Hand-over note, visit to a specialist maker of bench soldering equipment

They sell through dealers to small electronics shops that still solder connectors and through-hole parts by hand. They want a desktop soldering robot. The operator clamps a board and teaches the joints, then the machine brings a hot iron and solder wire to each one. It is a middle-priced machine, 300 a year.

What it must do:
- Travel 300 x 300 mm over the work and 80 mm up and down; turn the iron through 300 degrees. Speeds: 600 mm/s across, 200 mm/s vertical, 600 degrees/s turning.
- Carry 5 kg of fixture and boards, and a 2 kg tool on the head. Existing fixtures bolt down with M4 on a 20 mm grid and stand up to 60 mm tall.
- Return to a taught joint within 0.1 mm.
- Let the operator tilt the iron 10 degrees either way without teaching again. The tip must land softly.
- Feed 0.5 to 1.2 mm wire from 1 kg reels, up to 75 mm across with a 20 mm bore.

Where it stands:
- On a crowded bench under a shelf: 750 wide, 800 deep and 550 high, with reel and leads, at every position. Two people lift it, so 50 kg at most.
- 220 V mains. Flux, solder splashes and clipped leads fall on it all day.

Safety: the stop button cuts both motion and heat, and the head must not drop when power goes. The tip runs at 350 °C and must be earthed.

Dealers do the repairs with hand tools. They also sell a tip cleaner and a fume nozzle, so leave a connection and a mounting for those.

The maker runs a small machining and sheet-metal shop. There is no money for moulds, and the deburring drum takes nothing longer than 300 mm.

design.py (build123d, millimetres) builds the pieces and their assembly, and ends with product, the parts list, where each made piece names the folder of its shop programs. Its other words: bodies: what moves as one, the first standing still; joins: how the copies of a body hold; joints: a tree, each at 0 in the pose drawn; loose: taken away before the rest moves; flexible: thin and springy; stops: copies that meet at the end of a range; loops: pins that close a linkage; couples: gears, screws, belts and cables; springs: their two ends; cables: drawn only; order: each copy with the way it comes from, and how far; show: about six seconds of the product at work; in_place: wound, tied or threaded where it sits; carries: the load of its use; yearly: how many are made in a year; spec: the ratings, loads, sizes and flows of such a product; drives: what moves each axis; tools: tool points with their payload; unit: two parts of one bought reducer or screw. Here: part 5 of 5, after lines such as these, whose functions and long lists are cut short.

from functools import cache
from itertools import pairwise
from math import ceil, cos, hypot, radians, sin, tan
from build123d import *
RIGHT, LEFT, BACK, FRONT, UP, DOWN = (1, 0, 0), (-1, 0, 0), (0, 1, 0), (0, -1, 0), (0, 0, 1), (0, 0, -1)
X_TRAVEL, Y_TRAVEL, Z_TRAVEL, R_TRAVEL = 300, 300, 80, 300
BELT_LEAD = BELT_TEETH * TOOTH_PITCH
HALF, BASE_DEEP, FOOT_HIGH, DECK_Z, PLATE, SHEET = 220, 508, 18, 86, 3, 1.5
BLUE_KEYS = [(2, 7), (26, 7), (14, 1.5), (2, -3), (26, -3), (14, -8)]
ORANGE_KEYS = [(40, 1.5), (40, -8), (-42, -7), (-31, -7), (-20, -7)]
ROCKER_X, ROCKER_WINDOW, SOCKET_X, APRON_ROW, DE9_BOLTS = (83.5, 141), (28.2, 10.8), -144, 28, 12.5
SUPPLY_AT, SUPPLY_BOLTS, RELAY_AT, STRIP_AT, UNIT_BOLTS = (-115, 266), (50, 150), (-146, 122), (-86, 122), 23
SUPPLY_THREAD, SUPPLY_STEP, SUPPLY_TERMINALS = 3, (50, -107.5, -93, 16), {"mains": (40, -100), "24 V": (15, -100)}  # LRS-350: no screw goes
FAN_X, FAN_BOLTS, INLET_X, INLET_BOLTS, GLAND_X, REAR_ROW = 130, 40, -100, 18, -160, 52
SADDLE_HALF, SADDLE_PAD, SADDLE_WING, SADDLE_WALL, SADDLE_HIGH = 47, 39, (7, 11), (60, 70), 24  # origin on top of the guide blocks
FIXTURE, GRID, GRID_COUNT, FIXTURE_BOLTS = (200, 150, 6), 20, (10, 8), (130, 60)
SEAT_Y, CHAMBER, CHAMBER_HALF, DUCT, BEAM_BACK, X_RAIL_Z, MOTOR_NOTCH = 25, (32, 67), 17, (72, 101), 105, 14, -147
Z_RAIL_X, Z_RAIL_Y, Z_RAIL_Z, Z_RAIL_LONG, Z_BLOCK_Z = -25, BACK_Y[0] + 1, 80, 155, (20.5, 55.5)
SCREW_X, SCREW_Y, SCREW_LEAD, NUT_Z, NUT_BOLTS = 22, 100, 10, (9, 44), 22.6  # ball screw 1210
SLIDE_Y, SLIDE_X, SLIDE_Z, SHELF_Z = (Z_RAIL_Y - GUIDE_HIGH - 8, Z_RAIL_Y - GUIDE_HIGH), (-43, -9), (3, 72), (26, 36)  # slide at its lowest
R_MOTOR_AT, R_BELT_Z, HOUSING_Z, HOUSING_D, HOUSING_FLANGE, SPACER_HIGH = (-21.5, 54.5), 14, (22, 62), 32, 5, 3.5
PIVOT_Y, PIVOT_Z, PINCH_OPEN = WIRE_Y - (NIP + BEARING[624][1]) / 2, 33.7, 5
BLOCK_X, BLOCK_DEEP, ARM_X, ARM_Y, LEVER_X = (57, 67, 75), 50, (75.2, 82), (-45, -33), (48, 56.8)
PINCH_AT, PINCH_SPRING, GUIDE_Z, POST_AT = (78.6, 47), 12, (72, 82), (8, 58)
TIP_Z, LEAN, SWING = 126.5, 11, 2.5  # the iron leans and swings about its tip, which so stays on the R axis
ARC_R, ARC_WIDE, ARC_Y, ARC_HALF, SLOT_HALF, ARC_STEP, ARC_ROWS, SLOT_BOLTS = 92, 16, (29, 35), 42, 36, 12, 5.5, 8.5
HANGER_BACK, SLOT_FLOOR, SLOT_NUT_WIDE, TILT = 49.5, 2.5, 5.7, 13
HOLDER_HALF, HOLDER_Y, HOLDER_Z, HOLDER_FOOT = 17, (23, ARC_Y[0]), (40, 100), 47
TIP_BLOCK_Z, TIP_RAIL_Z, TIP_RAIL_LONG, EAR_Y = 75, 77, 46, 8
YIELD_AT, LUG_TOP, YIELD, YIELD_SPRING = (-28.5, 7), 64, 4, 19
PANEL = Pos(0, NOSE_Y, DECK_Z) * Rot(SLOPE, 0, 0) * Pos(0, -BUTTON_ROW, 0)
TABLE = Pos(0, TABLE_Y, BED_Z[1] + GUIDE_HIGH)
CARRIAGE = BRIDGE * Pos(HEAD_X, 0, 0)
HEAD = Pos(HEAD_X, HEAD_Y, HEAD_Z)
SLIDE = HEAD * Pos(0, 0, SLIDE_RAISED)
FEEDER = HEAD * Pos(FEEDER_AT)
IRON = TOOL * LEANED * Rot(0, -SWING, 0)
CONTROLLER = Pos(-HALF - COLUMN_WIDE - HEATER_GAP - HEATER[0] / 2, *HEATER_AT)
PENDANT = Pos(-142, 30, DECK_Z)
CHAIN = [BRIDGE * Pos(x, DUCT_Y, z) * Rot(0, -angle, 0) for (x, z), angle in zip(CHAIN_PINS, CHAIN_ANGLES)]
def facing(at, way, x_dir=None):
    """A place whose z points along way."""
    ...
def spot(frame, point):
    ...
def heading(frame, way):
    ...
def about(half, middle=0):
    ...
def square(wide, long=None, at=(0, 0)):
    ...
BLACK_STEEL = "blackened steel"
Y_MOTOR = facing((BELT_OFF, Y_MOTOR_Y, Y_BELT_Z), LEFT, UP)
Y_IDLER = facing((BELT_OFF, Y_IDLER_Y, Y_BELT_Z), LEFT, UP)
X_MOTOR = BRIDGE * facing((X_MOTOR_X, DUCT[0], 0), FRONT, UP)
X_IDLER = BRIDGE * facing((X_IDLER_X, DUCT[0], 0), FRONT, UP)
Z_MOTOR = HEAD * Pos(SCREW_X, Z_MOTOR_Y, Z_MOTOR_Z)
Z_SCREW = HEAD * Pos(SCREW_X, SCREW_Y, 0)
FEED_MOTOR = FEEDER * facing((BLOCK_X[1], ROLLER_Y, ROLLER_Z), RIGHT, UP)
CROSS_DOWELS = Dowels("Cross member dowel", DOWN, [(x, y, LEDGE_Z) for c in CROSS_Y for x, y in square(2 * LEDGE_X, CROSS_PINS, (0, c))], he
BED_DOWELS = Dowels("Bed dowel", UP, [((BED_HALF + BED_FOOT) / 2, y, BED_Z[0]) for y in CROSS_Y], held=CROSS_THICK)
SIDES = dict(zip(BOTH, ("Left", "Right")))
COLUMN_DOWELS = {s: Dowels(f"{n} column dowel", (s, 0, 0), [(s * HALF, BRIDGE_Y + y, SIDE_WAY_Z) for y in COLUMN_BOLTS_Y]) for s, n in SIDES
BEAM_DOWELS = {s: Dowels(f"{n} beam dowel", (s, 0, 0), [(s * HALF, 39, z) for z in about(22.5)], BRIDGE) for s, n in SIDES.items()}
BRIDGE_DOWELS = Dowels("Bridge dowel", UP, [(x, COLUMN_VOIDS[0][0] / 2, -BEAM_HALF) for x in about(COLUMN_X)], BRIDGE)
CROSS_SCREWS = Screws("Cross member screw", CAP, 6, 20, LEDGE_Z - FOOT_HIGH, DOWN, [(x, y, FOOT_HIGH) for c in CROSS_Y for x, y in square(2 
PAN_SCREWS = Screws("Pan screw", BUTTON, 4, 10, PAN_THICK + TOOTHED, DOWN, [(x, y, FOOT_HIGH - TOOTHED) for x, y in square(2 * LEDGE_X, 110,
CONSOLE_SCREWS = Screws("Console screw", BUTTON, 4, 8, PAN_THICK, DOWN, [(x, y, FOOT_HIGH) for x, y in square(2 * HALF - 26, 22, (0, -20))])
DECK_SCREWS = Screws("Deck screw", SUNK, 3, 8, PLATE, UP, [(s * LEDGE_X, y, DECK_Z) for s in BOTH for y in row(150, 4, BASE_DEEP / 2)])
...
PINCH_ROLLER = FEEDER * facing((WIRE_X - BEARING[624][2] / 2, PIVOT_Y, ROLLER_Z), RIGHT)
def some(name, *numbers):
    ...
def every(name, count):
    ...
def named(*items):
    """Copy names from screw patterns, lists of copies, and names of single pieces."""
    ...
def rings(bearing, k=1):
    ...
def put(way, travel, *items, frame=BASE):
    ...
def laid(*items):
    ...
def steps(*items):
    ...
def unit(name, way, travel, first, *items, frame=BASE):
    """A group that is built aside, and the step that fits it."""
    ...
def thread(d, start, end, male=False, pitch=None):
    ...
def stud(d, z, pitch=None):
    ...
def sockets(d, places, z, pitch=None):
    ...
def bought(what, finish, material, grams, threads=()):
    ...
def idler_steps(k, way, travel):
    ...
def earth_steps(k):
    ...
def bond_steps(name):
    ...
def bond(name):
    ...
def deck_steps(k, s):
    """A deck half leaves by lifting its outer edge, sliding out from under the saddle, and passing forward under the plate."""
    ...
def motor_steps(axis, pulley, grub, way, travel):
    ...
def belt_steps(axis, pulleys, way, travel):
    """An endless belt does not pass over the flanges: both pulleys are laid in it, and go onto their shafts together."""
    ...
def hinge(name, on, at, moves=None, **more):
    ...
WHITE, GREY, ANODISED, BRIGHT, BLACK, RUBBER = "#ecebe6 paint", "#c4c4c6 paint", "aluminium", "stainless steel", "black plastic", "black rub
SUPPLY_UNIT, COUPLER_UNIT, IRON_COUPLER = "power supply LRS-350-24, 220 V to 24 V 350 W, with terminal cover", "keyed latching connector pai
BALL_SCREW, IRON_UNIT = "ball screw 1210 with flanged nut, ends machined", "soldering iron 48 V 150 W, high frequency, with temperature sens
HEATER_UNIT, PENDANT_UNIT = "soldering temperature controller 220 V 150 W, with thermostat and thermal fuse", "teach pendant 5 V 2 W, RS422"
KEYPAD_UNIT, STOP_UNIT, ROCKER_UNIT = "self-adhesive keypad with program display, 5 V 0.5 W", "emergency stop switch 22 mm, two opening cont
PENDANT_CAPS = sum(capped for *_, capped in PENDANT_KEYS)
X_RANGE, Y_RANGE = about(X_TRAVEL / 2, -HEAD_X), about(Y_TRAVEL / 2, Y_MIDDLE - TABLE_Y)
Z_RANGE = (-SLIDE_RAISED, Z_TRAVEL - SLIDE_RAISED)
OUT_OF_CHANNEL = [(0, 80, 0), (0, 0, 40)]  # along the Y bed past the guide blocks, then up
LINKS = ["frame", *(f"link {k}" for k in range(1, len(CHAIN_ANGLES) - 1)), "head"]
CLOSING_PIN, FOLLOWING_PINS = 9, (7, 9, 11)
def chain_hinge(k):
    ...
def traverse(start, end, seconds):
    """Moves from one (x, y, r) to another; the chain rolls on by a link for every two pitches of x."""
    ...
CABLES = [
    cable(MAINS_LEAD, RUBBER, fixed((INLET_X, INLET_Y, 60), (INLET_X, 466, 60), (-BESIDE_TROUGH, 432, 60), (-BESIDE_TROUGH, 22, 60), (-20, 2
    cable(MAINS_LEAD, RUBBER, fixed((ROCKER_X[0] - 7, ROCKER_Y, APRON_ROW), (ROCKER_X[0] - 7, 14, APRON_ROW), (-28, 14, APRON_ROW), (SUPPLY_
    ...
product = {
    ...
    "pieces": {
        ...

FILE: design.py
        "Keypad": bought(KEYPAD_UNIT, "#a5a7a8 plastic", "PET", 25),
        "Program display": bought(KEYPAD_UNIT, "#2c2c30 plastic", "PET", 1),
        "Jog key": bought(KEYPAD_UNIT, "#4f93b8 plastic", "PET", 0.1),
        "Program key": bought(KEYPAD_UNIT, "#d2795a plastic", "PET", 0.1),
        "Rocker switch": bought(ROCKER_UNIT, BLACK, "PA6", 7),
        "Rocker": bought(ROCKER_UNIT, "#a8181e plastic", "PC", 1),
        "Pendant socket": bought("D-sub socket DE-9", "steel", "steel", 8, sockets(3, [(x, 0) for x in about(DE9_BOLTS)], (-SHEET, -SHEET - 5))),
        "Jack post": bought("D-sub jack post M3", "steel", "brass", 1, stud(3, (0, -6)) + sockets(3, [(0, 0)], (4.5, 0.5))),
        "Pendant plug": bought("moulded D-sub plug DE-9 with jack screws", BLACK, "PVC", 20, [thread(3, (x, 0, 4), (x, 0, 0.5), True) for x in about(DE9_BOLTS)]),
        "Ferrite sleeve": bought("moulded ferrite sleeve", BLACK, "PVC", 18),
        "Fan": bought("fan 50 x 10, 24 V 2 W", BLACK, "PBT-GF30", 20, sockets(4, square(FAN_BOLTS), (0, 10))),
        "Mains inlet": bought("mains inlet IEC C14 with fuse, 250 V 5 A", BLACK, "PA6 V0", 18),
        "Cable gland": bought("cable gland M12", BLACK, "PA6", 5, stud(12, (0, -8), 1.5)),
        "Gland nut": bought("gland lock nut M12x1.5", BLACK, "PA6", 1, sockets(12, [(0, 0)], (0, 4), 1.5)),
        "Cleaner socket": bought("panel socket GX12, 2 ways", "steel", "zinc", 7, stud(12, (0, -9), 1)),
        "Cleaner socket nut": bought("panel nut M12x1", "steel", "brass", 2, sockets(12, [(0, 0)], (0, 3), 1)),
        **{name: bought(COUPLER_UNIT, BLACK, "PA6 V0", 6) for name in ("Head socket", "Head plug")},
        **{name: bought(IRON_COUPLER, "steel", "zinc", 16) for name in ("Iron socket", "Iron plug")},
        "Lead clip": bought("P-clip 5.5", "#d8d8d2 plastic", "PA6", 0.5),
        "Socket clip": bought("P-clip 18", "#d8d8d2 plastic", "PA6", 1),
        **{f"{name} grommet": bought(f"rubber grommet {size}", RUBBER, "rubber EPDM", grams)
           for name, size, grams in (("Feeder", "9 x 4.5", 0.4), ("Motor", "9 x 6", 0.5), ("Sensor", "7 x 5", 0.3), ("Floor", "7 x 1.5", 0.2), ("Heater", "20 x 4, slit", 2.5))},
        "Power supply": bought(SUPPLY_UNIT, ANODISED, "aluminium", 760, sockets(4, square(*SUPPLY_BOLTS), (0, SUPPLY_THREAD))),
        "Terminal cover": bought(SUPPLY_UNIT, "clear", "PC V0", 4),
        "Stepper driver": bought("microstep driver 24 V 3 A", BLACK, "ABS", 130),
        "Stop relay": bought("safety relay with force-guided contacts, coil 24 V 1 W, two closing contacts 16 A and one opening", "#3b5f8a plastic", "PC", 60),
        "Terminal block": bought("terminal block 20 A, 12 ways", "grey plastic", "PA6 V0", 45),
        "Soldering iron": bought(IRON_UNIT, BRIGHT, "stainless steel 304", 105),
        "Tip nut": bought(IRON_UNIT, BRIGHT, "stainless steel 304", 7),
        "Soldering tip": bought(IRON_UNIT, BLACK_STEEL, "copper", 3),
        "Heater controller": bought(HEATER_UNIT, "#cfd0cc paint", "steel", 2400, [thread(4, p, p + Vector(LEFT) * 8) for p in seen_from(CONTROLLER, HEATER_SCREWS).under(HEATER_SCREWS.grip)]),
        "Controller face": bought(HEATER_UNIT, "#34343a paint", "steel", 200),
        "Controller display": bought(HEATER_UNIT, "#74897d plastic", "glass", 1),
        "Controller key": bought(HEATER_UNIT, "#5fb57a plastic", "silicone", 0.3),
        "Controller switch": bought(HEATER_UNIT, "#c53a3a plastic", "PC", 3),
        "Controller foot": bought(HEATER_UNIT, RUBBER, "rubber", 1),
        "Controller plug": bought(HEATER_UNIT, "steel", "zinc", 16),
        "Pendant": bought(PENDANT_UNIT, "#51555c plastic", "ABS", 380, [thread(3, p + Vector(FRONT) * 4, p) for p in PENDANT_POSTS]),
        "Pendant key sheet": bought(PENDANT_UNIT, "#8f979d plastic", "PET", 15),
        "Pendant screen": bought(PENDANT_UNIT, "#7d7a70 plastic", "glass", 40),
        "Pendant key": bought(PENDANT_UNIT, "#c8855e plastic", "PET", 0.1),
    },
    "bodies": {
        "frame": named("Bottom pan"),
        "table": named("Saddle", every("Y guide block", 4), SADDLE_SCREWS, "Y belt block", BELT_BLOCK_SCREWS, "Belt clamp", Y_CLAMP_SCREWS, "Y flag", Y_FLAG_SCREWS, "Fixture plate", FIXTURE_SCREWS),
        "y rotor": named("Y rotor", "Drive pulley-1", Y_PULLEY_GRUB),
        "y idler": named("Idler-1", some("Idler bearing outer", 1, 2)),
        "x rotor": named("X rotor", "Drive pulley-2", X_PULLEY_GRUB),
        "x idler": named("Idler-2", some("Idler bearing outer", 3, 4)),

        "head": named("X carriage", every("X guide block", 4), CARRIAGE_SCREWS, "X tongue", TONGUE_SCREWS, "Belt cap", X_CLAMP_SCREWS, "X flag", X_FLAG_SCREWS,
                      "Z back plate", every("Head dowel", 2), HEAD_SCREWS, "Z rail", Z_RAIL_SCREWS, "Lower support", LOWER_SCREWS, "Upper support", UPPER_SCREWS, every("Z buffer", 2), "Lower bearing outer",
                      every("Upper bearing outer", 2), "Bearing retainer", RETAINER_SCREWS, "Z motor", "Z brake", Z_MOTOR_SCREWS, "Z belt", "Z home sensor", Z_SENSOR_SCREWS,
                      "Head socket", "Head plug", COUPLER_SCREWS, "Iron socket", "Iron plug", "Socket clip", IRON_CLIP_SCREW, bond("Bracket"),
                      "Head cover", "Head side", "Head lid", *HOOD_SCREWS.values(), LID_SCREWS, "Chain bracket", BRACKET_SCREWS, "Chain moving end", CHAIN_END_SCREWS,
                      "Feeder housing", FEEDER_SCREWS, "Feeder grommet", "Motor grommet", "Feeder plate", FEEDER_PLATE_SCREWS, every("Feeder plate nut", 4),
                      "Outlet ferrule", FERRULE_GRUB, "Feeder block", FEEDER_BLOCK_SCREWS, "Feed motor", FEED_MOTOR_SCREWS,
                      "Pinch spring", "Pinch screw", "Outlet block", OUTLET_SCREWS, every("Guide post", 2), GUIDE_SCREWS, "Inlet tube", TUBE_SCREW, "Spool spindle", SPINDLE_SCREW,
                      "Reel washer", SPOOL_SCREW, "Cover post", GUARD_POST_SCREW, "Feeder cover", GUARD_SCREWS),
        "z screw": named("Ball screw", "Lower bearing inner", every("Upper bearing inner", 2), "Screw spacer", "Lock nut", "Screw pulley", SCREW_PULLEY_GRUB),
        "z rotor": named("Z rotor", "Motor pulley-1", Z_PULLEY_GRUB),
        "slide": named("Z slide", every("Z guide block", 2), SLIDE_SCREWS, "R shelf", every("Shelf dowel", 2), SHELF_SCREWS, "Ball nut", NUT_SCREWS, "Z flag", Z_FLAG_SCREWS, "R motor",
                       R_MOTOR_SCREWS, "R belt", "R housing", "R stop pin", HOUSING_SCREWS, every("R bearing outer", 2), "Sensor post", POST_SCREWS, "R home sensor", R_SENSOR_SCREWS,
                       "Wave washer", bond("Slide"), bond("Shelf")),
        "r rotor": named("R rotor", "Motor pulley-2", R_PULLEY_GRUB),
        "spindle": named("R shaft", every("R bearing inner", 2), "R sleeve", "R spacer", "Large pulley", LARGE_PULLEY_GRUB, "R flag", R_FLAG_SCREWS, "Hub", HUB_SCREW, "Hanger",
                         HANGER_SCREWS, SLOT_SCREWS, "Slot nut", "Lead clip", LEAD_CLIP_SCREW, bond("Hanger")),
        "holder": named("Arc", "Holder plate", HOLDER_SCREWS, "Tip rail", TIP_RAIL_SCREWS, "Spring post", YIELD_POST_SCREW, "Tip spring", "Spring cup", CUP_SCREW),
        "iron": named("Iron seat", "Tip guide block", SEAT_SCREWS, "Iron cap", IRON_CAP_SCREWS, "Soldering iron", "Tip nut", "Soldering tip",
                      "Swivel post", SWIVEL_SCREW, "Nozzle rod", "Nozzle barrel", ROD_SCREWS, "Wire needle", NEEDLE_SCREW, "Tube ferrule"),
        "feed roller": named("Feed rotor", "Feed roller", ROLLER_GRUB),
        "pinch arm": named("Pinch arm", "Pinch pin", "Pinch bearing inner", "Pinch shaft", "Release lever", PINCH_GRUBS),
        "pinch roller": named("Pinch bearing outer"),
        "pendant": named("Pendant", "Pendant key sheet", "Pendant screen", every("Pendant key", PENDANT_CAPS), "Pendant plug-2", "Ferrite sleeve"),
        **{body: [f"Chain {body.replace(' ', '-')}"] for body in LINKS[1:-1]},
    },
    "joints": [
        {"name": "y", "type": "slide", "on": "frame", "moves": "table", "at": spot(TABLE, (0, 0, 0)), "axis": BACK, "range": Y_RANGE},
        {"name": "x", "type": "slide", "on": "frame", "moves": "head", "at": spot(CARRIAGE, (0, SEAT_Y, 0)), "axis": RIGHT, "range": X_RANGE},
        {"name": "z", "type": "slide", "on": "head", "moves": "slide", "at": spot(HEAD, (Z_RAIL_X, Z_RAIL_Y, Z_RAIL_Z)), "axis": UP, "range": Z_RANGE},
        hinge("r", "slide", SLIDE * Pos(0, 0, SHELF_Z[1]), "spindle", range=about(R_TRAVEL / 2)),
        hinge("feed", "head", FEED_MOTOR, "feed roller"),
        hinge("tilt", "spindle", IRON * facing((0, ARC_Y[1], 0), BACK), "holder", range=about(TILT, SWING), holds_by=["Slot nut-1", "Arc-1"]),
        {"name": "tip", "type": "slide", "on": "holder", "moves": "iron", "at": spot(IRON, (0, HOLDER_Y[0], TIP_BLOCK_Z)), "axis": heading(IRON, UP), "range": (0, YIELD)},
        hinge("pinch", "head", FEEDER * facing((BLOCK_X[1], PIVOT_Y, PIVOT_Z), RIGHT), "pinch arm", range=(0, PINCH_OPEN)),
        hinge("pinch roller", "pinch arm", PINCH_ROLLER),
        {"name": "pendant", "type": "slide", "on": "frame", "moves": "pendant", "at": tuple(PENDANT.position), "axis": LEFT, "range": (0, 150), "loose": True},  # lies on the deck until it is picked up
        hinge("y rotor", "frame", Y_MOTOR), hinge("y idler", "frame", Y_IDLER),
        hinge("x rotor", "frame", X_MOTOR), hinge("x idler", "frame", X_IDLER),
        hinge("z screw", "head", Z_SCREW), hinge("z rotor", "head", Z_MOTOR),
        hinge("r rotor", "slide", SLIDE * Pos(*R_MOTOR_AT, SHELF_Z[1])),
        *map(chain_hinge, [*range(1, CLOSING_PIN), *range(len(LINKS) - 1, CLOSING_PIN, -1)]),
    ],
    "loops": [{"between": LINKS[CLOSING_PIN - 1:CLOSING_PIN + 1], "at": tuple(CHAIN[CLOSING_PIN].position), "axis": FRONT}],
    "stops": [
        *({"joint": joint, "at": at, "between": [f"{mover}-1", f"{joint.upper()} buffer-{k * count + 1}"]}
          for joint, ends, mover, count in (("y", Y_RANGE, "Saddle", 1), ("x", X_RANGE, "X carriage", 2), ("z", Z_RANGE, "R shelf", 1)) for k, at in enumerate(ends)),
        *({"joint": "tilt", "at": at, "between": named("Arc", "Slot nut")} for at in about(TILT, SWING)),
        {"joint": "tip", "at": 0, "between": named("Iron seat", "Spring post")},
        {"joint": "tip", "at": YIELD, "between": named("Iron seat", "Spring cup")},
        *({"joint": "pinch", "at": at, "between": named("Pinch arm", "Outlet block")} for at in (0, PINCH_OPEN)),
    ],
    "couples": [
        {"follows": "y rotor", "drive": "y", "ratio": 360 / BELT_LEAD, "between": ["Drive pulley-1", "Belt clamp-1"], "belt": "Y belt-1"},
        {"follows": "y idler", "drive": "y rotor", "between": ["Idler-1", "Drive pulley-1"], "belt": "Y belt-1"},
        {"follows": "x rotor", "drive": "x", "ratio": 360 / BELT_LEAD, "between": ["Drive pulley-2", "X tongue-1"], "belt": "X belt-1"},
        {"follows": "x idler", "drive": "x rotor", "between": ["Idler-2", "Drive pulley-2"], "belt": "X belt-1"},
        {"follows": "z screw", "drive": "z", "ratio": -360 / SCREW_LEAD, "between": named("Ball screw", "Ball nut"), "unit": True},
        {"follows": "z rotor", "drive": "z screw", "between": ["Motor pulley-1", "Screw pulley-1"], "belt": "Z belt-1"},
        {"follows": "r rotor", "drive": "r", "between": ["Motor pulley-2", "Large pulley-1"], "belt": "R belt-1"},
    ],
    # Open-loop steppers: peak is the holding torque through the belt or screw, rated is what is left at speed.
    # Without power the Z brake holds 157 N, against 35 N of slide and payload.
    "drives": [
        {"joint": "y", "by": named("Y motor", "Y rotor"), "rated": 60, "peak": 120, "speed": 600},
        {"joint": "x", "by": named("X motor", "X rotor"), "rated": 60, "peak": 120, "speed": 600},
        {"joint": "z", "by": named("Z motor", "Z rotor"), "rated": 110, "peak": 290, "speed": 200, "brake": True},
        {"joint": "r", "by": named("R motor", "R rotor"), "rated": 0.7, "peak": 1.15, "speed": 600},
        {"joint": "feed", "by": named("Feed motor", "Feed rotor"), "rated": 0.25, "peak": 0.4, "speed": 410},
    ],
    "tools": [{"on": "Soldering tip-1", "at": spot(IRON, (0, 0, 0)), "payload_kg": 2},
              {"on": "Fixture plate-1", "at": spot(TABLE, (0, 0, SADDLE_HIGH + FIXTURE[2])), "payload_kg": 5}],
    "carries": [{"on": named("Fixture plate"), "newtons": 50}, {"on": named("Spool spindle"), "newtons": 10}],
    "springs": [
        {"copy": "Tip spring-1", "from": ["holder", spot(IRON, (*YIELD_AT, LUG_TOP + YIELD_SPRING))], "to": ["iron", spot(IRON, (*YIELD_AT, LUG_TOP))]},
        {"copy": "Pinch spring-1", "from": ["head", spot(FEEDER, (PINCH_AT[0], ARM_Y[0] - PINCH_SPRING, PINCH_AT[1]))], "to": ["pinch arm", spot(FEEDER, (PINCH_AT[0], ARM_Y[0], PINCH_AT[1]))]},
    ],
    "joins": [
        # TIG seams, ground flush and their outer corners rounded R0.5 before the powder coat
        *(named(a, b) + ["weld"] for a, b in (("Console", "Left cheek"), ("Console", "Right cheek"), ("Console", "Apron"), ("Head cover", "Head side"), ("Head cover", "Head lid"), ("Head side", "Head lid"))),
        # Self-clinching parts hold by the sheet that flows into their undercut; they are drawn at the size of their holes
        *([copy, sheet, "press"] for sheet, *copies in (
            ("Bottom pan-1", *every("Standoff", 4), *every("Earth stud", 4)), ("Rear panel-1", "Earth stud-5", *some("Cover block nut", 3, 4)), ("Console-1", *some("Cover block nut", 1, 2)),
            ("Left cheek-1", *some("Console nut", 1, 2)), ("Right cheek-1", "Earth stud-6", *some("Console nut", 3, 4)),
            ("Feeder housing-1", *every("Feeder plate nut", 4))) for copy in copies),
        *([copy, "Apron-1", "snap"] for copy in every("Rocker switch", 2)),
        *(named(a, b) + ["glue"] for a, b in (("Keypad", "Console"), ("Z buffer-1", "Lower support"), ("Z buffer-2", "Upper support"))),
        *(named(ring, seat) + ["press"] for outer, seat in ((some("Idler bearing outer", 1, 2), "Idler-1"), (some("Idler bearing outer", 3, 4), "Idler-2"), (["Lower bearing outer"], "Lower support"),
                                                            (every("Upper bearing outer", 2), "Upper support"), (["R bearing outer-1"], "R housing")) for ring in outer),
        # Ground k5 journals are a few thousandths tight; they are drawn at their nominal size
        *(named(piece, seat) + ["press"] for pieces, seat in ((named("Lower bearing inner", every("Upper bearing inner", 2)), "Ball screw"), (every("R bearing inner", 2), "R shaft"),
                                                              (every("Head dowel", 2), "X carriage"), (named(every("Shelf dowel", 2), "R stop pin"), "R shelf")) for piece in pieces),
        *(named(piece, seat) + ["press"] for k, (s, side) in enumerate(SIDES.items())
          for pieces, seat in ((CROSS_DOWELS.names[4 * k:4 * k + 4] + [BED_DOWELS.names[k]], f"Cross member-{k + 1}"), (COLUMN_DOWELS[s].names, f"{side} side member"),
                               ([BRIDGE_DOWELS.names[k]], f"{side} column"), (BEAM_DOWELS[s].names, "Bridge beam")) for piece in pieces),
        ["Tube ferrule-1", "Wire needle-1", "crimp"],
        ["Socket clip-1", "Iron socket-1", "clamp"],
        ["Hub-1", "R shaft-1", "clamp"],
        ["Iron cap-1", "Soldering iron-1", "clamp"],
    ],
    # A sheathed lead is drawn as one cable, without its cores, its plug or the ties that hold it to the chain's end links
    # The white cable is the PTFE wire tube, 3 x 1.5, with slack for the whole of Z and R
    # Rails
    #   220 V, 5 A: fused C14 inlet, three-core lead to rocker 1, and on to the supply (1.8 A) and through rocker 2 and the stop relay's second contact to the heater controller (0.8 A).
    #     The inlet's earth goes to its own stud in the pan; the third cores earth the supply and the controller.
    #     Rear panel, console and head each have a bonding lead to the pan. The pan screws bond the side members through toothed washers, and the deck screws the decks.
    #     The rockers switch the live core; neutral and earth pass them in crimped splices. Inlet, rockers and relay take fully insulated receptacles.
    #   24 V, 14.6 A: supply to the terminal block. Logic: to the board's terminal, fused at 1.1 A. Motors: through the stop relay (16 A) to the five drivers, 8 A at most, 1.5 mm2.
    #   5 V, 1 A and 3.3 V, 0.2 A: converters on the board, for pendant, keypad, the drivers' inputs and the controller.
    #   48 V, 3.1 A: heater controller to the iron.
    # Loads
    #   Y motor: driver 5 (2.8 A), four cores of 0.5 mm2 in the base. X motor: driver 4 (2.8 A), the same up the right column and along the beam's duct.
    #   Z, R and feed motors: drivers 1, 2 and 3 (1.7, 1.5, 1.5 A), four cores of 0.25 mm2 through column, duct and chain; R ends in a hanging loop. There are no encoders.
    #   Z brake (24 V, 0.2 A): J17, fed through the stop button; from the head's plug its two cores share the Z motor's lead. It is released only while the drivers are enabled.
    #   The head unplugs as a unit: 12 motor, 6 sensor, 2 brake cores and earth end in its socket. The harness is drawn into column and beam before the end cap closes them.
    #   Drivers: step, direction and enable from the board's plugs J2 to J6.
    #   R, Z, X and Y home sensors: inputs J7 to J10, three cores each beside their motors' leads.
    #   Keypad J11, pendant (RS422, with a TVS array on each pair) J12, five buttons J13, fan J16. Only leads with the same pin-out have the same plug.
    #     The clean button runs to a taught place and switches J18 (24 V, 0.2 A) to the rear socket, for the air valve or brush of a tip cleaner, which is sold apart.
    #   Stop button: J14; one contact is an input, the other lies in series with the relay's coil (J15), and so cuts the drivers, the heater and the brake's coil.
    #     The relay's force-guided opening contact reports back on J15: with a welded contact the board does not start again.
    #   Iron: heater, sensor and earth in a grey lead, rated for constant bending at 28 mm radius, from the controller through duct and chain to a socket behind the feeder, where the iron's own lead plugs in.
    #   Head earth: from the pan through the chain to the chain bracket, on in a hanging loop to the R shelf, and by a black lead across the R bearings to the holder.
    "cables": CABLES,
    "order": steps(
        {"put": named("Bottom pan")}, put(DOWN, 15, every("Standoff", 4)),
        put(UP, 20, "Left side member", "Right side member"), put(FRONT, 150, "Cross member-1"), put(BACK, 140, "Cross member-2"), put(DOWN, 25, CROSS_DOWELS), CROSS_SCREWS,
        put(DOWN, 5, every("Pan lock washer", 4)), PAN_SCREWS, put(DOWN, 15, every("Foot", 4)), put(UP, 15, BED_DOWELS),
        put(UP, 70, "Power supply", "Terminal cover"), put(DOWN, 5, every("Supply lock washer", 4)), put(DOWN, 5, every("Supply washer", 4)), SUPPLY_SCREWS,
        put(UP, 70, every("Stepper driver", 5)), DRIVER_SCREWS, put(UP, 70, "Stop relay", "Terminal block"), RELAY_SCREWS,
        put(UP, 70, "Motion board"), BOARD_SCREWS, *map(earth_steps, range(1, 5)),
        unit("y axis", UP, 70, "Y bed", put(UP, 20, every("Y rail", 2)), Y_RAIL_SCREWS, put(FRONT, 130, some("Y guide block", 2, 4)), put(FRONT, 70, some("Y guide block", 1, 3)),
             put(BACK, 20, "Y motor bracket"), MOTOR_BRACKET_SCREWS, put(FRONT, 20, "Y idler bracket"), IDLER_BRACKET_SCREWS,
             motor_steps("Y", "Drive pulley-1", Y_PULLEY_GRUB, RIGHT, 70), Y_MOTOR_SCREWS, idler_steps(1, LEFT, 70), Y_IDLER_SCREW, put(UP, 20, "Y home sensor"), Y_SENSOR_SCREWS,
             {"put": named("Belt clamp"), "path": OUT_OF_CHANNEL}, laid("Y belt"), {"put": named("Y belt block"), "path": OUT_OF_CHANNEL}, Y_CLAMP_SCREWS,
             unit("front stop", FRONT, 20, "Y stop block-1", put(BACK, 10, "Y buffer-1")), unit("rear stop", BACK, 20, "Y stop block-2", put(FRONT, 10, "Y buffer-2")), *Y_STOP_SCREWS.values()),
        BED_SCREWS,
        unit("console", FRONT, 70, "Console", put(LEFT, 30, "Left cheek"), put(RIGHT, 30, "Right cheek"), put(DOWN, 30, "Apron"),
             put(UP, 5, every("Console nut", 4)), put(DOWN, 5, some("Cover block nut", 1, 2)), put(UP, 10, "Floor grommet"), earth_steps(6),
             put(UP, 40, every("Push button", 5), frame=PANEL), put(DOWN, 34, every("Button nut", 5), frame=PANEL),
             put(UP, 45, "Stop switch", "Stop mushroom", frame=PANEL), put(DOWN, 40, "Stop nut", frame=PANEL),
             put(UP, 20, "Keypad", "Program display", every("Jog key", len(BLUE_KEYS)), every("Program key", len(ORANGE_KEYS)), frame=PANEL),
             *(put(FRONT, 45, f"Rocker switch-{k}", f"Rocker-{k}") for k in (1, 2)), put(BACK, 50, "Pendant socket"), put(FRONT, 25, every("Jack post", 2))),
        CONSOLE_SCREWS,
        unit("rear panel", BACK, 80, "Rear panel", put(DOWN, 5, some("Cover block nut", 3, 4)), earth_steps(5), put(FRONT, 20, "Fan"), FAN_SCREWS,
             put(BACK, 30, "Mains inlet"), INLET_SCREWS, put(FRONT, 25, every("Inlet nut", 2)), put(BACK, 15, "Cable gland"), put(FRONT, 25, "Gland nut"),
             put(BACK, 20, "Cleaner socket"), put(FRONT, 25, "Cleaner socket nut")),
        REAR_SCREWS,
        put(UP, 50, "Saddle"), SADDLE_SCREWS, BELT_BLOCK_SCREWS, put(UP, 20, "Y flag"), Y_FLAG_SCREWS, put(UP, 20, every("Cover block", 2)), COVER_BLOCK_SCREWS,
        put(UP, 25, "Y cover"), Y_COVER_SCREWS, Y_COVER_REAR_SCREWS, put(UP, 20, "Fixture plate"), FIXTURE_SCREWS,
        put(LEFT, 20, COLUMN_DOWELS[-1]), put(LEFT, 20, "Left column"), COLUMN_SCREWS[-1], put(RIGHT, 20, COLUMN_DOWELS[1]), put(RIGHT, 20, "Right column"), COLUMN_SCREWS[1], put(UP, 20, BRIDGE_DOWELS),
        unit("bridge", UP, 30, "Bridge beam", put(UP, 10, "Sensor grommet"), put(BACK, 10, "Heater grommet"), put(FRONT, 20, every("X rail", 2)), X_RAIL_SCREWS, put(LEFT, 140, some("X guide block", 3, 4)),
             unit("carriage", LEFT, 140, "X carriage", put(BACK, 20, "X tongue"), TONGUE_SCREWS),
             put(LEFT, 80, some("X guide block", 1, 2)), CARRIAGE_SCREWS,
             motor_steps("X", "Drive pulley-2", X_PULLEY_GRUB, BACK, 70), X_MOTOR_SCREWS, idler_steps(2, RIGHT, 50), X_IDLER_SCREW, laid("X belt"), put(DOWN, 25, "Belt cap"), put(DOWN, 30, X_CLAMP_SCREWS),
             put(UP, 20, "X home sensor"), X_SENSOR_SCREWS, put(UP, 20, "X flag"), X_FLAG_SCREWS,
             put(LEFT, 20, BEAM_DOWELS[-1]), unit("left end", LEFT, 40, "Left end cap", put(RIGHT, 10, some("X stop post", 1, 2)), put(RIGHT, 10, some("X buffer", 1, 2))), BEAM_SCREWS[-1],
             put(RIGHT, 20, BEAM_DOWELS[1]), unit("right end", RIGHT, 40, "Right end cap", put(LEFT, 10, some("X stop post", 3, 4)), put(LEFT, 10, some("X buffer", 3, 4))), BEAM_SCREWS[1],
             put(FRONT, 20, "Bridge strip"), STRIP_SCREWS),
        BRIDGE_SCREWS,
        unit("z frame", FRONT, 30, "Z back plate", put(FRONT, 20, "Z rail"), Z_RAIL_SCREWS), put(FRONT, 20, every("Head dowel", 2)), HEAD_SCREWS,
        put(DOWN, 90, "Z guide block-1"), put(UP, 110, "Z guide block-2"), put(FRONT, 30, "Z slide"), SLIDE_SCREWS,
        unit("r axis", FRONT, 60, "R shelf",
             unit("spindle", UP, 135, "R shaft", put(UP, 50, rings("R", 1)), put(UP, 45, "R sleeve"), put(UP, 50, "R housing"), put(UP, 15, "Wave washer"), put(UP, 15, rings("R", 2)),
                  put(UP, 10, "R spacer"), put(UP, 10, "R flag"), R_FLAG_SCREWS),
             put(UP, 50, "R stop pin"), HOUSING_SCREWS, bond_steps("Slide"), bond_steps("Shelf"), put(UP, 65, "R motor", "R rotor"), R_MOTOR_SCREWS,
             belt_steps("R", ("Large pulley", "Motor pulley-2"), DOWN, 120), LARGE_PULLEY_GRUB, R_PULLEY_GRUB,
             unit("r sensor", FRONT, 30, "Sensor post", put(BACK, 20, "R home sensor"), R_SENSOR_SCREWS), POST_SCREWS, put(UP, 50, "Z flag"), Z_FLAG_SCREWS,
             put(UP, 125, "Ball screw", "Ball nut"), NUT_SCREWS),
        put(UP, 40, every("Shelf dowel", 2)), SHELF_SCREWS,
        unit("lower support", DOWN, 30, "Lower support", put(UP, 25, rings("Lower")), put(UP, 10, "Z buffer-1")), LOWER_SCREWS,

        unit("upper support", UP, 110, "Upper support", put(UP, 15, rings("Upper", 1)), put(UP, 15, rings("Upper", 2)), put(UP, 10, "Bearing retainer"), RETAINER_SCREWS, put(DOWN, 10, "Z buffer-2"),
             put(DOWN, 50, "Z motor", "Z rotor", "Z brake"), Z_MOTOR_SCREWS, put(FRONT, 20, "Z home sensor"), Z_SENSOR_SCREWS),
        UPPER_SCREWS, put(UP, 25, "Screw spacer"), put(UP, 25, "Lock nut"), belt_steps("Z", ("Screw pulley", "Motor pulley-1"), UP, 25), SCREW_PULLEY_GRUB, Z_PULLEY_GRUB,
        unit("head cover", FRONT, 185, "Head cover", put(BACK, 10, "Head side"), put(UP, 10, "Head lid")), *HOOD_SCREWS.values(), LID_SCREWS,
        unit("chain bracket", BACK, 20, "Chain bracket", unit("iron socket", BACK, 20, named("Iron socket", "Iron plug"), put(LEFT, 30, "Socket clip")), IRON_CLIP_SCREW),
        BRACKET_SCREWS, put(UP, 20, "Chain fixed end", "Chain moving end"), CHAIN_SCREWS, CHAIN_END_SCREWS,
        put(UP, 20, "Head socket", "Head plug"), COUPLER_SCREWS, bond_steps("Bracket"),
        [{"put": [link], "in_place": "opened"} for link in every("Chain link", len(LINKS) - 2)],
        unit("feeder housing", RIGHT, 100, "Feeder housing", *({"put": some("Feeder plate nut", k, k + 1), "path": [(0, 3, 0), (s * 12, 0, 0), (0, -15, 0)]} for k, s in ((1, 1), (3, -1)))),
        FEEDER_SCREWS, put(BACK, 10, "Feeder grommet"),
        unit("feeder", RIGHT, 100, "Feeder plate", put(FRONT, 10, "Motor grommet"), put(FRONT, 20, "Outlet block"), OUTLET_SCREWS,
             unit("feed drive", FRONT, 60, "Feeder block", put(LEFT, 40, "Feed motor", "Feed rotor"), FEED_MOTOR_SCREWS, put(RIGHT, 20, "Feed roller"), ROLLER_GRUB,
                  unit("pinch arm", RIGHT, 45, "Pinch arm", put(RIGHT, 10, rings("Pinch")), put(RIGHT, 20, "Pinch pin"), put(LEFT, 10, "Pinch shaft")), put(LEFT, 35, "Release lever"), PINCH_GRUBS),
             FEEDER_BLOCK_SCREWS, put(FRONT, 20, "Pinch spring"), put(FRONT, 35, "Pinch screw"), put(FRONT, 65, every("Guide post", 2)), GUIDE_SCREWS, put(UP, 60, "Inlet tube"), TUBE_SCREW,
             put(FRONT, 65, "Cover post"), GUARD_POST_SCREW, put(FRONT, 65, "Feeder cover"), GUARD_SCREWS, put(FRONT, 65, "Spool spindle"), SPINDLE_SCREW),
        put(FRONT, 90, FEEDER_PLATE_SCREWS), put(FRONT, 10, "Reel washer"), SPOOL_SCREW, put(DOWN, 15, "Outlet ferrule"), FERRULE_GRUB,
        unit("iron holder", DOWN, 14, "Arc", put(FRONT, 10, "Slot nut", frame=IRON), put(FRONT, 30, "Holder plate", frame=IRON), HOLDER_SCREWS, put(FRONT, 30, "Tip rail", frame=IRON), TIP_RAIL_SCREWS,
             put(UP, 50, "Tip guide block", frame=IRON), unit("hub", BACK, 30, "Hub", put(DOWN, 10, "Hanger"), HANGER_SCREWS, put(RIGHT, 10, "Lead clip"), LEAD_CLIP_SCREW, frame=IRON), SLOT_SCREWS,
             unit("iron seat", FRONT, 30, "Iron seat", put(DOWN, 30, "Spring post", frame=IRON), put(UP, 30, "Tip spring", frame=IRON), put(UP, 30, "Spring cup", frame=IRON), CUP_SCREW, frame=IRON),
             SEAT_SCREWS, YIELD_POST_SCREW, put(FRONT, 30, "Soldering iron", "Tip nut", "Soldering tip", frame=IRON), put(FRONT, 20, "Iron cap", frame=IRON), IRON_CAP_SCREWS,
             put(FRONT, 40, "Swivel post", frame=IRON), SWIVEL_SCREW, put(DOWN, 60, "Nozzle rod", frame=IRON), put(DOWN, 30, "Nozzle barrel", frame=IRON), ROD_SCREWS,
             put(UP, 45, "Wire needle", frame=NEEDLE), NEEDLE_SCREW, put(UP, 10, "Tube ferrule", frame=NEEDLE)),
        HUB_SCREW, bond_steps("Hanger"),
        put(LEFT, 20, "Controller bracket"), HEATER_BRACKET_SCREWS,
        put(LEFT, 20, "Heater controller", "Controller face", "Controller display", every("Controller key", 3), "Controller switch", every("Controller foot", 4), "Controller plug"), HEATER_SCREWS,
        deck_steps(1, 1), deck_steps(2, -1), DECK_SCREWS,
        put(FRONT, 330, "Pendant", "Pendant key sheet", "Pendant screen", every("Pendant key", PENDANT_CAPS)), put(FRONT, 100, every("Pendant plug", 2)), put(FRONT, 40, "Ferrite sleeve"),
    ),
    "show": [
        {"move": {"z": 20}, "seconds": 0.3},
        *traverse((0, 0, 0), (80, 100, 45), 0.7),
        {"move": {"z": -13}, "seconds": 0.4},
        {"move": {"feed": 90}, "seconds": 0.4},
        {"move": {"z": 45}, "seconds": 0.4},
        *traverse((80, 100, 45), (160, 170, -90), 0.7),
        {"move": {"z": -13}, "seconds": 0.4},
        {"move": {"y": 120, "feed": 360}, "seconds": 1.1, "steady": True},
        {"move": {"z": 20}, "seconds": 0.4},
        *traverse((160, 120, -90), (0, 0, 0), 1),
        {"move": {"z": 0}, "seconds": 0.3},
    ],
    "spec": {"grams": 42000, "volts": 220, "watts": 350, "hot": {"Soldering tip-1": 350}},
}
